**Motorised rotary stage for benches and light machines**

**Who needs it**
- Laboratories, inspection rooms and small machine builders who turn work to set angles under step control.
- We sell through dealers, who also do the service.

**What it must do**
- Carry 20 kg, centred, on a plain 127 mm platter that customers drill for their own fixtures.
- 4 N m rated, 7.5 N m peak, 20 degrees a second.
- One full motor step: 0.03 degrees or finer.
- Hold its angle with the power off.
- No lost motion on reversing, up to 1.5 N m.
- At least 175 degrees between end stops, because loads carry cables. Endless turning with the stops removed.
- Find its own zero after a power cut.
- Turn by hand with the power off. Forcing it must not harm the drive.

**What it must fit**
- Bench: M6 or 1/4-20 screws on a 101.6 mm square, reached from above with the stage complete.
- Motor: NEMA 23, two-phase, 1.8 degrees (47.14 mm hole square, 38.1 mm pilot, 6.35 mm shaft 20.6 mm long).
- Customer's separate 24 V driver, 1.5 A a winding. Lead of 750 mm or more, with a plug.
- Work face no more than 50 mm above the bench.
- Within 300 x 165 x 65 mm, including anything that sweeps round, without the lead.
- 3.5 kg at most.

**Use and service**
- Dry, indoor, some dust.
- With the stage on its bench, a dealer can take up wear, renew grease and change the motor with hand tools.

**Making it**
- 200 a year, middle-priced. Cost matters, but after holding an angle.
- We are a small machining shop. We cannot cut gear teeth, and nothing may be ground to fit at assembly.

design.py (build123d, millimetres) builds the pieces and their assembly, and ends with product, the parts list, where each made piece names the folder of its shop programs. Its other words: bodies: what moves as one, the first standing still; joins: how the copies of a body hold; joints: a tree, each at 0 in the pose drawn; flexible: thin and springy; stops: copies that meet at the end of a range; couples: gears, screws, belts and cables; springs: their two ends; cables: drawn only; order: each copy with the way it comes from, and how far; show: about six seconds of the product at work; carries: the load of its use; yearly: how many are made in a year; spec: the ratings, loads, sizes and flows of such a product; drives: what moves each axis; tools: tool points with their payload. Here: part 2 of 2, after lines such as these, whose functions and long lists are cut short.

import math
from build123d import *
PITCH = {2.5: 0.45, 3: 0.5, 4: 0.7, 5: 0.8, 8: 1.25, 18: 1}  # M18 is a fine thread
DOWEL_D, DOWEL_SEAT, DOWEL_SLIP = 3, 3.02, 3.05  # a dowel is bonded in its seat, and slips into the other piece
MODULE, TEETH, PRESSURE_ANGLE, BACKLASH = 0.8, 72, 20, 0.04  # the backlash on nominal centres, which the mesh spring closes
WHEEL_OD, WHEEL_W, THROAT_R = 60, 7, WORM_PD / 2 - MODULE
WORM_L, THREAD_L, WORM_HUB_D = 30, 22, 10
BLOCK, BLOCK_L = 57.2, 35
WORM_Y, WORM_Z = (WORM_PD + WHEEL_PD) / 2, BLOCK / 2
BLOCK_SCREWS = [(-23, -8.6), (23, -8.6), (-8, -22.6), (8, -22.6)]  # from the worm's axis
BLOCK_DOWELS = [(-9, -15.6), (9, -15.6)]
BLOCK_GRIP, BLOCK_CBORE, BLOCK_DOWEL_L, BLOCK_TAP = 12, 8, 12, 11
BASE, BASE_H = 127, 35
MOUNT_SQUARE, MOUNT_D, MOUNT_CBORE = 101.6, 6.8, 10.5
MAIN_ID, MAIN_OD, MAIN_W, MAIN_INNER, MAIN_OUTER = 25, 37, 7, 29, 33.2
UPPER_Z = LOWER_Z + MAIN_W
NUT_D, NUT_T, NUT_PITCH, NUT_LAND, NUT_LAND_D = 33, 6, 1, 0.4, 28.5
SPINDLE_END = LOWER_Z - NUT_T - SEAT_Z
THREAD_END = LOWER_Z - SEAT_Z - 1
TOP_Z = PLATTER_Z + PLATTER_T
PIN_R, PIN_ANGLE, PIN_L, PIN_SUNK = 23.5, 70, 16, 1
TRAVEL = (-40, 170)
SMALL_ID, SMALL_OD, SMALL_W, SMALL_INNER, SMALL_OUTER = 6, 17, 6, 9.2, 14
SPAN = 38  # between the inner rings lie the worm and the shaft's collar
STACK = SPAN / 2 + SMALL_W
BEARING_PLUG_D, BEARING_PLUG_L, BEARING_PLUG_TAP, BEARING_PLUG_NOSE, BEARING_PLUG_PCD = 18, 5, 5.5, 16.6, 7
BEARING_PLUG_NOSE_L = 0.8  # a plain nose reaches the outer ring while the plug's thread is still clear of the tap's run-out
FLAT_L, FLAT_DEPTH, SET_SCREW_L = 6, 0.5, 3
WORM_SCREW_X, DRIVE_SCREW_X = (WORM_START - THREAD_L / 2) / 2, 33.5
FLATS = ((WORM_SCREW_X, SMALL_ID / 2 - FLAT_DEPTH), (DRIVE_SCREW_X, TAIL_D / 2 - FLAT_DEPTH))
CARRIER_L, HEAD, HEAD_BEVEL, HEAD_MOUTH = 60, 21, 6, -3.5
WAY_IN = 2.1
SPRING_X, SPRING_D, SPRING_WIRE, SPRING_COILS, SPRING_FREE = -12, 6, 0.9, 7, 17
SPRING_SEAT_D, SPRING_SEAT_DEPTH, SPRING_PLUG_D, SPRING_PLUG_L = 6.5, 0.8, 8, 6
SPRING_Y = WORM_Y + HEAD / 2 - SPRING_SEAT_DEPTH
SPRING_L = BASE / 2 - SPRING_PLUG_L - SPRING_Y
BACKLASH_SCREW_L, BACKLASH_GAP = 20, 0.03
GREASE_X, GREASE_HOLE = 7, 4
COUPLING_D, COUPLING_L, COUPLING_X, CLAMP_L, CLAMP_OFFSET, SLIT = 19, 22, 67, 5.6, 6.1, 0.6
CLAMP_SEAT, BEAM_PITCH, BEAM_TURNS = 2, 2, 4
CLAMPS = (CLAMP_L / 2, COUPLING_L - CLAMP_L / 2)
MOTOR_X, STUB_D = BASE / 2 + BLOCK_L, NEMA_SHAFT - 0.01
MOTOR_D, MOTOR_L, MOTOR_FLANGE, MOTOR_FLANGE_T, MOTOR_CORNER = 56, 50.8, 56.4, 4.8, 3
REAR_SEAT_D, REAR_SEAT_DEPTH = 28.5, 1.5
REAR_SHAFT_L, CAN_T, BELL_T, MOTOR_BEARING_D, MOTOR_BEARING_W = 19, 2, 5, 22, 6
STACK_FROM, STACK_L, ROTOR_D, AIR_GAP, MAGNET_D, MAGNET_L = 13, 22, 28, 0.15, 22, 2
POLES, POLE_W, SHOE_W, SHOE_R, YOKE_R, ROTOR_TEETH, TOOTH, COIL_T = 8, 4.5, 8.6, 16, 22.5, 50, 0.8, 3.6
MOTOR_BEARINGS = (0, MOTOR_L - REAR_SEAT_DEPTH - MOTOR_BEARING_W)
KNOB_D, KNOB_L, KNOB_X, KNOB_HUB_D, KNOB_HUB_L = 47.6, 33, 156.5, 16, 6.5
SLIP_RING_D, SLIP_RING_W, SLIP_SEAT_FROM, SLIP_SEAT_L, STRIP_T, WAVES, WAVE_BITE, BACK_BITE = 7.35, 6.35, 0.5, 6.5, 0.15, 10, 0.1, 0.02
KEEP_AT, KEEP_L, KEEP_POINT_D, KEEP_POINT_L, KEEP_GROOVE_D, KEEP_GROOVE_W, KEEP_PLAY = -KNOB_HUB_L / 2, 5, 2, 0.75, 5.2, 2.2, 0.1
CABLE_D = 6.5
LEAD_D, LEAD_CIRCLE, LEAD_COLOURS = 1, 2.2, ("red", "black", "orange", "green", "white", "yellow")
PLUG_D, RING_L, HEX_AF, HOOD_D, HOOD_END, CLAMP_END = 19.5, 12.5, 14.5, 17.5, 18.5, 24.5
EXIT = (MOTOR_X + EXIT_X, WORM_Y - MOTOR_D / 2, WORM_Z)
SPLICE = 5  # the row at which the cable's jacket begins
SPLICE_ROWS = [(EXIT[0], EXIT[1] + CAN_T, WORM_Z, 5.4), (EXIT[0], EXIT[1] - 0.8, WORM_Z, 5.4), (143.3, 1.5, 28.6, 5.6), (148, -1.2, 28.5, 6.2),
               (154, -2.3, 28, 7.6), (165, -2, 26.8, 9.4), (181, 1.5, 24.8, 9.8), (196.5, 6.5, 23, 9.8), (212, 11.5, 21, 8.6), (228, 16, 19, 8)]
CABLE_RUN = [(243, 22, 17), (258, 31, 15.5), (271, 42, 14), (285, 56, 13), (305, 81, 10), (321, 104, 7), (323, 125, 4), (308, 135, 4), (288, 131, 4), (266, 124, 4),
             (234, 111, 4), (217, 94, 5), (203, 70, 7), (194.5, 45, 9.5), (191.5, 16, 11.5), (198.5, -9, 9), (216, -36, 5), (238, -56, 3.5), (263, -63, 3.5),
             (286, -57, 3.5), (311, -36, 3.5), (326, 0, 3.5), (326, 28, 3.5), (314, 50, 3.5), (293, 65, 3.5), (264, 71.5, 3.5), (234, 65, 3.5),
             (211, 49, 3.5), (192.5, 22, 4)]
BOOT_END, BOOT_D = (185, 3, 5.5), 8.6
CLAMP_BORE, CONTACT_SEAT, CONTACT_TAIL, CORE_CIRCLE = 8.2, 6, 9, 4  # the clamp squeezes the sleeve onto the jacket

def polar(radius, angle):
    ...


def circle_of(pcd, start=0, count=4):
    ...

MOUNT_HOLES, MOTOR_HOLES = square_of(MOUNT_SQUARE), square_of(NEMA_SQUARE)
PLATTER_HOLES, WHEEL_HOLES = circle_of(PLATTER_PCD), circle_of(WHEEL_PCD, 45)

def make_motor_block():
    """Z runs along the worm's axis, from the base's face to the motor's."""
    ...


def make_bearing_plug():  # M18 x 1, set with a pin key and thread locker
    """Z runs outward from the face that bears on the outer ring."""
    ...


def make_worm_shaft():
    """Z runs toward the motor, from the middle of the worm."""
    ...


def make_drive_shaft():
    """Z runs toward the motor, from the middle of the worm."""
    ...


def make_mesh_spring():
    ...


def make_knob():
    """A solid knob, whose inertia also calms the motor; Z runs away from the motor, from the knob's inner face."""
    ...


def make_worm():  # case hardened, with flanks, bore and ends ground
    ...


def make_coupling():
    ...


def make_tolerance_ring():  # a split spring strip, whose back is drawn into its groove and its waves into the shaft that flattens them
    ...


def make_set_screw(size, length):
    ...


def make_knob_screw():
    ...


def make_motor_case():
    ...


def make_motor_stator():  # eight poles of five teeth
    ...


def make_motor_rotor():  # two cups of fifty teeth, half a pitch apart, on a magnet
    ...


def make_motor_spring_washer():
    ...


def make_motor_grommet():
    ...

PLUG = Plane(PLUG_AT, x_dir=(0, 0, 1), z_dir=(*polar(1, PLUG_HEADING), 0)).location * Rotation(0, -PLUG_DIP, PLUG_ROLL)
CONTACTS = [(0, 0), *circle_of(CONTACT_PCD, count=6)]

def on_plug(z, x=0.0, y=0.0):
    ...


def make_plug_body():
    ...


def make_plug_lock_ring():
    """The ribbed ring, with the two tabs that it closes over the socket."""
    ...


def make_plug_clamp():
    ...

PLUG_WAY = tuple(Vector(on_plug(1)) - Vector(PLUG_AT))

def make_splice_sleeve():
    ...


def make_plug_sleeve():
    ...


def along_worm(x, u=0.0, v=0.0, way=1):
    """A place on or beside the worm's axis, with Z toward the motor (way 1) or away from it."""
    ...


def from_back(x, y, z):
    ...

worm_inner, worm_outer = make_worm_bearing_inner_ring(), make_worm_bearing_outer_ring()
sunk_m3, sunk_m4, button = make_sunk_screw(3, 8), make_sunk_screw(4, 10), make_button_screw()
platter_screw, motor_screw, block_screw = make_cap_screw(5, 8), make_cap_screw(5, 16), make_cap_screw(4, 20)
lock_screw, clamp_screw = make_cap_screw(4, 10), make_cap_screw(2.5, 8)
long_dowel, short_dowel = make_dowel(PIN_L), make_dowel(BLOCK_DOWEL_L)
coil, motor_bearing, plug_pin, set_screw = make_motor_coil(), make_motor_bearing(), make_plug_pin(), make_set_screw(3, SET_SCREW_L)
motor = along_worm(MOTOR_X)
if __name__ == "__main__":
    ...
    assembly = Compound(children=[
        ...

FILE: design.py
        from_back(0, WORM_Y + HEAD / 2 + BACKLASH_GAP + BACKLASH_SCREW_L, WORM_Z) * make_set_screw(4, BACKLASH_SCREW_L),  # Backlash screw-1
        from_back(SPRING_X, SPRING_Y, WORM_Z) * make_mesh_spring(),  # Mesh spring-1
        from_back(SPRING_X, BASE / 2, WORM_Z) * make_set_screw(SPRING_PLUG_D, SPRING_PLUG_L),  # Spring plug-1
        from_back(GREASE_X, BASE / 2, WORM_Z) * button,  # Grease plug-1
        *[along_worm(way * SPAN / 2, way=way) * worm_outer for way in (1, -1)],  # Worm bearing outer ring
        *[along_worm(way * SPAN / 2, way=way) * worm_inner for way in (1, -1)],  # Worm bearing inner ring
        along_worm(-STACK, way=-1) * make_bearing_plug(),  # Bearing plug-1
        along_worm(0) * make_worm(),  # Worm-1
        along_worm(0) * make_worm_shaft(),  # Worm shaft-1
        along_worm(0) * make_drive_shaft(),  # Drive shaft-1
        *[Location((x, WORM_Y, WORM_Z + height + SET_SCREW_L)) * set_screw for x, height in FLATS],  # Worm set screw
        along_worm(BASE / 2) * make_motor_block(),  # Motor block-1
        *[along_worm((BASE - BLOCK_DOWEL_L) / 2, *at) * short_dowel for at in BLOCK_DOWELS],  # Block dowel
        *[along_worm(BASE / 2 + BLOCK_GRIP, *at) * block_screw for at in BLOCK_SCREWS],  # Block screw
        along_worm(COUPLING_X) * make_coupling(),  # Coupling-1
        *[from_back(COUPLING_X + z, WORM_Y + CLAMP_SEAT, WORM_Z + CLAMP_OFFSET) * clamp_screw for z in CLAMPS],  # Clamp screw
        motor * make_motor_case(),  # Motor case-1
        motor * Location((0, 0, STACK_FROM)) * make_motor_stator(),  # Motor stator-1
        *[motor * Location((0, 0, STACK_FROM), 360 * k / POLES) * coil for k in range(POLES)],  # Motor coil
        motor * make_motor_rotor(),  # Motor rotor-1
        *[motor * Location((0, 0, z)) * motor_bearing for z in MOTOR_BEARINGS],  # Motor bearing
        motor * Location((0, 0, MOTOR_L - REAR_SEAT_DEPTH)) * make_motor_spring_washer(),  # Motor spring washer-1
        Location(EXIT, (90, 0, 0)) * make_motor_grommet(),  # Motor grommet-1
        *[along_worm(MOTOR_X + MOTOR_FLANGE_T, *at) * motor_screw for at in MOTOR_HOLES],  # Motor screw
        along_worm(KNOB_X) * make_knob(),  # Knob-1
        along_worm(KNOB_X + SLIP_SEAT_FROM + SLIP_SEAT_L - SLIP_RING_W) * make_tolerance_ring(),  # Tolerance ring-1
        from_back(KNOB_X + KEEP_AT, WORM_Y + KEEP_GROOVE_D / 2 + KEEP_PLAY + KEEP_L, WORM_Z) * make_knob_screw(),  # Knob screw-1
        Location(SPLICE_ROWS[0][:3]) * make_splice_sleeve(),  # Splice sleeve-1
        Location(on_plug(HOOD_END)) * make_plug_sleeve(),  # Plug sleeve-1
        PLUG * make_plug_body(),  # Plug body-1
        *[PLUG * Location(at) * plug_pin for at in CONTACTS],  # Plug pin
        PLUG * make_plug_lock_ring(),  # Plug lock ring-1
        PLUG * make_plug_clamp(),  # Plug clamp-1
    ])


def copies(name, count):
    return [f"{name}-{k + 1}" for k in range(count)]


def made(name, material, finish):
    return {"folder": name.lower().replace(" ", "_"), "material": material, "finish": finish}


def thread(male, d, pitch, start, end):
    return {"male": male, "d": d, "pitch": pitch, "from": list(start), "to": list(end)}


def put(names, way, travel):
    return {"put": [names] if isinstance(names, str) else names, "from": list(way), "travel": travel}


ALU, HARD_ALU, ALLOY, FREE_STEEL = "aluminium 6061-T6", "aluminium 7075-T6", "alloy steel 42CrMo4", "free-cutting steel 11SMnPb30"
BLACK = "#1d1f22 anodised aluminium"
MOTOR = "hybrid stepper motor NEMA 23, round, double shaft, 1.8 deg, six leads, 3.5 V 1.4 A and 0.5 N m in bipolar series"
CONNECTOR = "miniature hexagonal plug, 7 pins, 7.5 A, with lock ring and cable clamp"
MAIN_BEARING = "angular contact ball bearing 71805 AC 25x37x7, sealed, C0 3500 N, of a pair matched back to back for 150 N preload"
WORM_BEARING = "angular contact ball bearing 706 AC 6x17x6, sealed, C0 750 N"
WORM_SET = "of a matched precision worm set, module 0.8, 72 to 1, right hand"
ABOVE, BELOW, RIGHT, LEFT, BACK, FRONT = (0, 0, 1), (0, 0, -1), (1, 0, 0), (-1, 0, 0), (0, 1, 0), (0, -1, 0)
MOTOR_PARTS = ["Motor case-1", "Motor stator-1", *copies("Motor coil", POLES), "Motor rotor-1", *copies("Motor bearing", 2), "Motor spring washer-1", "Motor grommet-1"]
PLUG_PARTS = ["Plug body-1", *copies("Plug pin", len(CONTACTS)), "Plug lock ring-1", "Plug clamp-1"]


def cable_points(points):
    """Each point of a run, with the direction from the one before it to the one after."""
    ends = [points[0], *points, points[-1]]
    return [["frame", list(at), list((Vector(after) - Vector(before)).normalized())] for before, at, after in zip(ends, points, ends[2:])]


def motor_lead(k):
    """From the end of a coil, through the grommet and along the sleeve, to its splice in the cable."""
    side, high = polar(LEAD_CIRCLE / 2, 360 * k / len(LEAD_COLOURS))
    inside = [(MOTOR_X + STACK_FROM + STACK_L + COIL_T, WORM_Y - SHOE_R - 2 + side, WORM_Z + high), (EXIT[0] + side, EXIT[1] + CAN_T + 2, WORM_Z + high)]
    rows = [Vector(row[:3]) for row in SPLICE_ROWS[:SPLICE + 2]]
    ways = [Vector(FRONT), *[c - a for a, c in zip(rows, rows[2:])]]
    return inside + [tuple(at + Vector(ABOVE).cross(way).normalized() * side + Vector(0, 0, high)) for at, way in zip(rows, ways)]


def plug_core(k):
    """From the jacket's end under the clamp to the tail of its pin."""
    bundle, pin = circle_of(CORE_CIRCLE, count=len(LEAD_COLOURS))[k], CONTACTS[k + 1]
    return [on_plug(CLAMP_END, *bundle), on_plug(HOOD_END, *bundle), on_plug(CONTACT_TAIL + 2, *pin), on_plug(CONTACT_TAIL, *pin)]


product = {
    "name": "Stepper motor rotary stage",
    "yearly": 200,
    "pieces": {
        "Base": made("Base", ALU, BLACK),
        "Bottom cover": made("Bottom cover", ALU, BLACK),
        "Side plate": made("Side plate", "aluminium 5052-H32", "aluminium"),
        "Bearing shim": made("Bearing shim", "stainless steel 304", "stainless steel"),
        "Bearing retainer": made("Bearing retainer", "stainless steel 304", "stainless steel"),
        "Spindle": {**made("Spindle", ALLOY, "steel"), "threads": [thread(True, MAIN_ID, NUT_PITCH, (0, 0, SPINDLE_END), (0, 0, THREAD_END))]},
        "Preload nut": {**made("Preload nut", FREE_STEEL, "blackened steel"), "threads": [thread(False, MAIN_ID, NUT_PITCH, (0, 0, 0), (0, 0, NUT_T))]},
        "Platter": made("Platter", ALU, "#47302e anodised aluminium"),
        "Dog sleeve": made("Dog sleeve", "acetal (POM)", "#a9adad plastic"),
        "Worm carrier": {**made("Worm carrier", HARD_ALU, "aluminium"),
                         "threads": [thread(False, BEARING_PLUG_D, PITCH[BEARING_PLUG_D], (-CARRIER_L / 2, 0, 0), (BEARING_PLUG_TAP - CARRIER_L / 2, 0, 0))]},
        "Bearing plug": {**made("Bearing plug", FREE_STEEL, "blackened steel"),
                         "threads": [thread(True, BEARING_PLUG_D, PITCH[BEARING_PLUG_D], (0, 0, BEARING_PLUG_NOSE_L), (0, 0, BEARING_PLUG_L))]},
        "Worm shaft": made("Worm shaft", ALLOY, "steel"),
        "Drive shaft": made("Drive shaft", FREE_STEEL, "steel"),
        "Mesh spring": made("Mesh spring", "spring steel", "steel"),
        "Motor block": made("Motor block", ALU, BLACK),
        "Knob": made("Knob", ALU, "aluminium"),
        # A throat takes a plunged hob of the worm's own size, and the worm a thread grinder: the pair comes from a gear maker, lapped together.
        "Worm": {"bought": f"ground worm, bore 6, 58 HRC, {WORM_SET}", "material": "case-hardening steel 16MnCr5", "finish": "steel", "grams": 17,
                 "threads": [thread(False, 3, PITCH[3], (0, WORM_HUB_D / 2, WORM_SCREW_X), (0, SMALL_ID / 2, WORM_SCREW_X))]},
        "Worm wheel": {"bought": f"throated worm wheel CuSn12, bore 28, {WORM_SET}", "material": "phosphor bronze", "finish": "bronze", "grams": 115,
                       "threads": [thread(False, 4, PITCH[4], (*at, WHEEL_W / 2), (*at, -WHEEL_W / 2)) for at in WHEEL_HOLES]},
        "Main bearing outer ring": {"bought": MAIN_BEARING, "finish": "steel", "grams": 13},
        "Main bearing inner ring": {"bought": MAIN_BEARING, "finish": "steel", "grams": 8},
        "Worm bearing outer ring": {"bought": WORM_BEARING, "finish": "steel", "grams": 4.5},
        "Worm bearing inner ring": {"bought": WORM_BEARING, "finish": "steel", "grams": 1.5},
        # It takes 0.1 of offset from the scatter of bed, dowels and pilot, and up to 0.15 as the worm follows wear.
        "Coupling": {"bought": "helical beam coupling 19 x 22, clamp type, bores 6.35, 1 N m, offset 0.25", "material": HARD_ALU, "finish": "aluminium", "grams": 12,
                     "threads": [thread(False, 2.5, PITCH[2.5], (-SLIT / 2, CLAMP_OFFSET, z), (-7, CLAMP_OFFSET, z)) for z in CLAMPS]},
        "Tolerance ring": {"bought": "tolerance ring AN 6.35 x 6.35, slips at 0.3 N m", "material": "stainless spring steel 301", "finish": "stainless steel",
                           "grams": 0.2, "flexible": True},
        "Motor case": {"bought": MOTOR, "finish": "#232529 paint", "grams": 150},
        "Motor stator": {"bought": MOTOR, "finish": "steel", "grams": 160},
        "Motor coil": {"bought": MOTOR, "finish": "copper", "grams": 10},
        "Motor rotor": {"bought": MOTOR, "finish": "steel", "grams": 130},
        "Motor bearing": {"bought": MOTOR, "finish": "steel", "grams": 13},
        "Motor spring washer": {"bought": MOTOR, "finish": "stainless steel", "grams": 3},
        "Motor grommet": {"bought": MOTOR, "material": "rubber", "finish": "black rubber", "grams": 0.2},
        "Splice sleeve": {"bought": "heat-shrink sleeve 12.7, 95 long", "material": "TPE", "finish": "#1b1c20 rubber", "grams": 2},
        "Plug sleeve": {"bought": "rubber cable sleeve 6.5 x 8.6, 40 long", "material": "rubber", "finish": "#1b1c20 rubber", "grams": 1},
        "Plug body": {"bought": CONNECTOR, "finish": "#0b5cb5 plastic", "grams": 5},
        "Plug pin": {"bought": CONNECTOR, "finish": "gold", "grams": 0.1},
        "Plug lock ring": {"bought": CONNECTOR, "finish": "nickel", "grams": 7},
        "Plug clamp": {"bought": CONNECTOR, "finish": "nickel", "grams": 3},
        "Cover screw": {"bought": "ISO10642 M3x8", "finish": "blackened steel"},
        "Retainer screw": {"bought": "ISO10642 M3x8", "finish": "blackened steel"},
        "Wheel screw": {"bought": "ISO10642 M4x10", "finish": "blackened steel"},
        "Plate screw": {"bought": "ISO7380 M3x6", "finish": "stainless steel"},
        "Platter screw": {"bought": "ISO4762 M5x8", "finish": "blackened steel"},
        "Dog screw": {"bought": "ISO4762 M4x12", "finish": "blackened steel"},  # class 12.9: 590 MPa when the motor stalls on a post
        "Carrier screw": {"bought": "ISO4762 M4x10", "finish": "blackened steel"},
        "Block screw": {"bought": "ISO4762 M4x20", "finish": "blackened steel"},
        "Motor screw": {"bought": "ISO4762 M5x16", "finish": "stainless steel"},
        "Clamp screw": {"bought": "ISO4762 M2.5x8", "finish": "blackened steel"},
        "Backlash screw": {"bought": f"ISO4026 M4x{BACKLASH_SCREW_L}", "finish": "blackened steel"},
        "Spring plug": {"bought": f"ISO4026 M{SPRING_PLUG_D}x{SPRING_PLUG_L}", "finish": "blackened steel"},
        "Grease plug": {"bought": "ISO7380 M3x6", "finish": "stainless steel"},
        "Worm set screw": {"bought": f"ISO4026 M3x{SET_SCREW_L}", "finish": "blackened steel"},
        "Knob screw": {"bought": f"set screw with dog point, ISO 4028, M3 x {KEEP_L}", "finish": "blackened steel", "grams": 0.2,
                       "threads": [thread(True, 3, PITCH[3], (0, 0, 0), (0, 0, KEEP_POINT_L - KEEP_L))]},
        "Platter dowel": {"bought": f"ISO2338 {DOWEL_D}x{PIN_L}", "finish": "blackened steel"},
        "Block dowel": {"bought": f"ISO2338 {DOWEL_D}x{BLOCK_DOWEL_L}"},
    },
    "bodies": {
        "frame": ["Base-1"],
        "platter": ["Spindle-1", "Platter-1", "Worm wheel-1", "Preload nut-1", *copies("Main bearing inner ring", 2), *copies("Wheel screw", 4),
                    *copies("Platter dowel", 2), *copies("Platter screw", 4), "Dog sleeve-1", "Dog screw-1"],
        "worm": ["Worm shaft-1", "Worm-1", "Drive shaft-1", *copies("Worm set screw", 2), *copies("Worm bearing inner ring", 2), "Coupling-1",
                 *copies("Clamp screw", 2), "Motor rotor-1", "Knob-1", "Tolerance ring-1", "Knob screw-1"],
    },
    "joins": [
        # "glue" on a dowel is retaining compound, and on a thread it is thread locker, which a key undoes
        *[[dowel, "Spindle-1", "glue"] for dowel in copies("Platter dowel", 2)],
        *[[dowel, "Base-1", "glue"] for dowel in copies("Block dowel", 2)],
        ["Worm set screw-1", "Worm-1", "glue"], ["Worm set screw-2", "Drive shaft-1", "glue"], ["Knob screw-1", "Knob-1", "glue"],
        ["Backlash screw-1", "Base-1", "glue"], ["Spring plug-1", "Base-1", "glue"],
        ["Preload nut-1", "Spindle-1", "glue"], ["Bearing plug-1", "Worm carrier-1", "glue"],
        *[[screw, "Worm wheel-1", "glue"] for screw in copies("Wheel screw", 4)],
        ["Dog screw-1", "Platter-1", "glue"],
        ["Coupling-1", "Drive shaft-1", "clamp"], ["Coupling-1", "Motor rotor-1", "clamp"],
        # The ring is a sprung grip that slips under overload
        ["Tolerance ring-1", "Knob-1", "press"], ["Tolerance ring-1", "Motor rotor-1", "press"],
        ["Splice sleeve-1", "Motor grommet-1", "press"], ["Plug sleeve-1", "Plug clamp-1", "clamp"],
    ],
    "joints": [
        # The dog ends the travel at the posts in the pocket, behind the skirt; with it unscrewed the platter turns without end.
        {"name": "platter", "type": "hinge", "on": "frame", "moves": "platter", "at": [0, 0, UPPER_Z], "axis": [0, 0, 1], "range": list(TRAVEL)},
        {"name": "worm", "type": "hinge", "on": "frame", "moves": "worm", "at": [0, WORM_Y, WORM_Z], "axis": [1, 0, 0]},
    ],
    "stops": [{"joint": "platter", "at": TRAVEL[0], "between": ["Dog sleeve-1", "Base-1"]},
              {"joint": "platter", "at": TRAVEL[1], "between": ["Dog sleeve-1", "Base-1"]}],
    "couples": [{"follows": "worm", "drive": "platter", "ratio": TEETH, "between": ["Worm-1", "Worm wheel-1"]}],
    "springs": [{"copy": "Mesh spring-1", "from": ["frame", [SPRING_X, SPRING_Y, WORM_Z]], "to": ["frame", [SPRING_X, SPRING_Y + SPRING_L, WORM_Z]]}],
    # The motor pulls out at 0.4 N m at 240 rpm. Greased (friction 0.1, efficiency 0.38) the peak asks 0.28 N m and the rated load 0.16,
    # and starting 20 kg in 0.1 s another 0.02; the peak is still reached at a friction of 0.16.
    # Rated and peak torque press the bronze with 130 and 180 MPa, and push the worm with 139 and 260 N, where a bearing takes 1970 N at rest.
    # The 3.8 degree lead angle locks the worm at rest, so there is no brake.
    "drives": [{"joint": "platter", "by": ["Motor stator-1", "Motor rotor-1"], "rated": 4, "peak": 7.5, "speed": 20}],
    "tools": [{"on": "Platter-1", "at": [0, 0, TOP_Z], "payload_kg": 20}],
    "carries": [{"on": ["Platter-1"], "newtons": 200}],
    # Supply: one rail, 24 V 2 A, isolated and fused in the driver's own cabinet, where the stop button cuts it.
    # Motor: a bipolar driver chops each whole winding to 1.4 A, and leaves the centre taps open.
    # Six cores of 0.34 mm2 run from the plug's pins to the splices with the motor's six leads (A, A centre, A-, B, B centre, B-);
    # the middle pin is spare. There is no brake, encoder, sensor or fan.
    "cables": [{"d": CABLE_D, "finish": "#7d807e plastic",
                "through": cable_points([row[:3] for row in SPLICE_ROWS[SPLICE:]] + CABLE_RUN + [BOOT_END, on_plug(CLAMP_END), on_plug(HOOD_END)])},
               *[{"d": LEAD_D, "finish": f"{colour} plastic", "through": cable_points(way(k))}
                 for way in (motor_lead, plug_core) for k, colour in enumerate(LEAD_COLOURS)]],
    "order": [
        {"put": ["Base-1"]},
        put(copies("Block dowel", 2), RIGHT, 15),
        put("Bearing shim-1", ABOVE, 35),  # picked to suit the measured pair, spindle, wheel and carrier
        put(["Main bearing outer ring-1", "Main bearing inner ring-1"], ABOVE, 35),
        put(["Main bearing outer ring-2", "Main bearing inner ring-2"], ABOVE, 30),
        put("Bearing retainer-1", ABOVE, 20),
        put(copies("Retainer screw", 4), ABOVE, 25),
        {"group": "spindle", "steps": [
            {"put": ["Spindle-1"]},
            put(copies("Platter dowel", 2), ABOVE, 20),
            put("Worm wheel-1", BELOW, 35),
            put(copies("Wheel screw", 4), ABOVE, 15)]},
        put("@spindle", ABOVE, 40),
        put("Preload nut-1", BELOW, 10),
        put("Bottom cover-1", BELOW, 10),
        put(copies("Cover screw", 4), BELOW, 12),
        {"group": "worm", "steps": [
            {"put": ["Worm shaft-1"]},
            put("Worm-1", LEFT, 40),
            put("Worm set screw-1", ABOVE, 10),
            put(["Worm bearing outer ring-1", "Worm bearing inner ring-1"], RIGHT, 25),
            put(["Worm bearing outer ring-2", "Worm bearing inner ring-2"], LEFT, 10)]},
        {"group": "carrier", "steps": [
            {"put": ["Worm carrier-1"]},
            put("@worm", LEFT, 72),
            put("Bearing plug-1", LEFT, 10)]},
        {"put": ["@carrier"], "path": [[0, WAY_IN, 0], [0, 0, 40]]},  # with worm and wheel greased
        put(copies("Carrier screw", 2), BELOW, 20),
        put("Drive shaft-1", RIGHT, 45),
        put("Worm set screw-2", ABOVE, 10),
        put("Mesh spring-1", BACK, 25),
        put("Spring plug-1", BACK, 10),
        put("Backlash screw-1", BACK, 25),  # run in to touch at the wheel's high spot, then eased by 15 degrees
        put("Grease plug-1", BACK, 10),
        put("Side plate-1", LEFT, 10),
        put(copies("Plate screw", 2), LEFT, 10),
        put("Motor block-1", RIGHT, 20),
        put(copies("Block screw", 4), RIGHT, 50),
        put("Coupling-1", RIGHT, 35),
        put("Clamp screw-1", BACK, 40),  # both come in the coupling, and are only tightened through the block's back
        put(MOTOR_PARTS, RIGHT, 30),
        put(copies("Motor screw", 4), RIGHT, 65),
        put("Clamp screw-2", BACK, 40),
        {"group": "knob", "steps": [{"put": ["Knob-1"]}, put("Tolerance ring-1", LEFT, 10)]},
        put("@knob", RIGHT, 25),
        put("Knob screw-1", BACK, 30),
        {"group": "platter", "steps": [
            {"put": ["Platter-1"]},
            put("Dog sleeve-1", BELOW, 20),
            put("Dog screw-1", BELOW, 25)]},
        put("@platter", ABOVE, 30),
        put(copies("Platter screw", 4), ABOVE, 15),
        # Sleeves and plug are threaded onto the cable, soldered and shrunk at the bench, before the motor is fitted
        put("Splice sleeve-1", FRONT, 20),
        put("Plug sleeve-1", ABOVE, 20),
        put(PLUG_PARTS, [-v for v in PLUG_WAY], 20),
    ],
    "show": [{"move": {"platter": angle}, "seconds": 1.5} for angle in (30, 60, 90, 120)],
    "spec": {"grams": 2900, "volts": 24, "size": [None, None, BLOCK],
             "mates": [["Motor block-1", "NEMA 23"], ["Base-1", f"holes {MOUNT_SQUARE}"]],
             "loads": [{"joint": "platter", "newton_metres": 4}]},
}
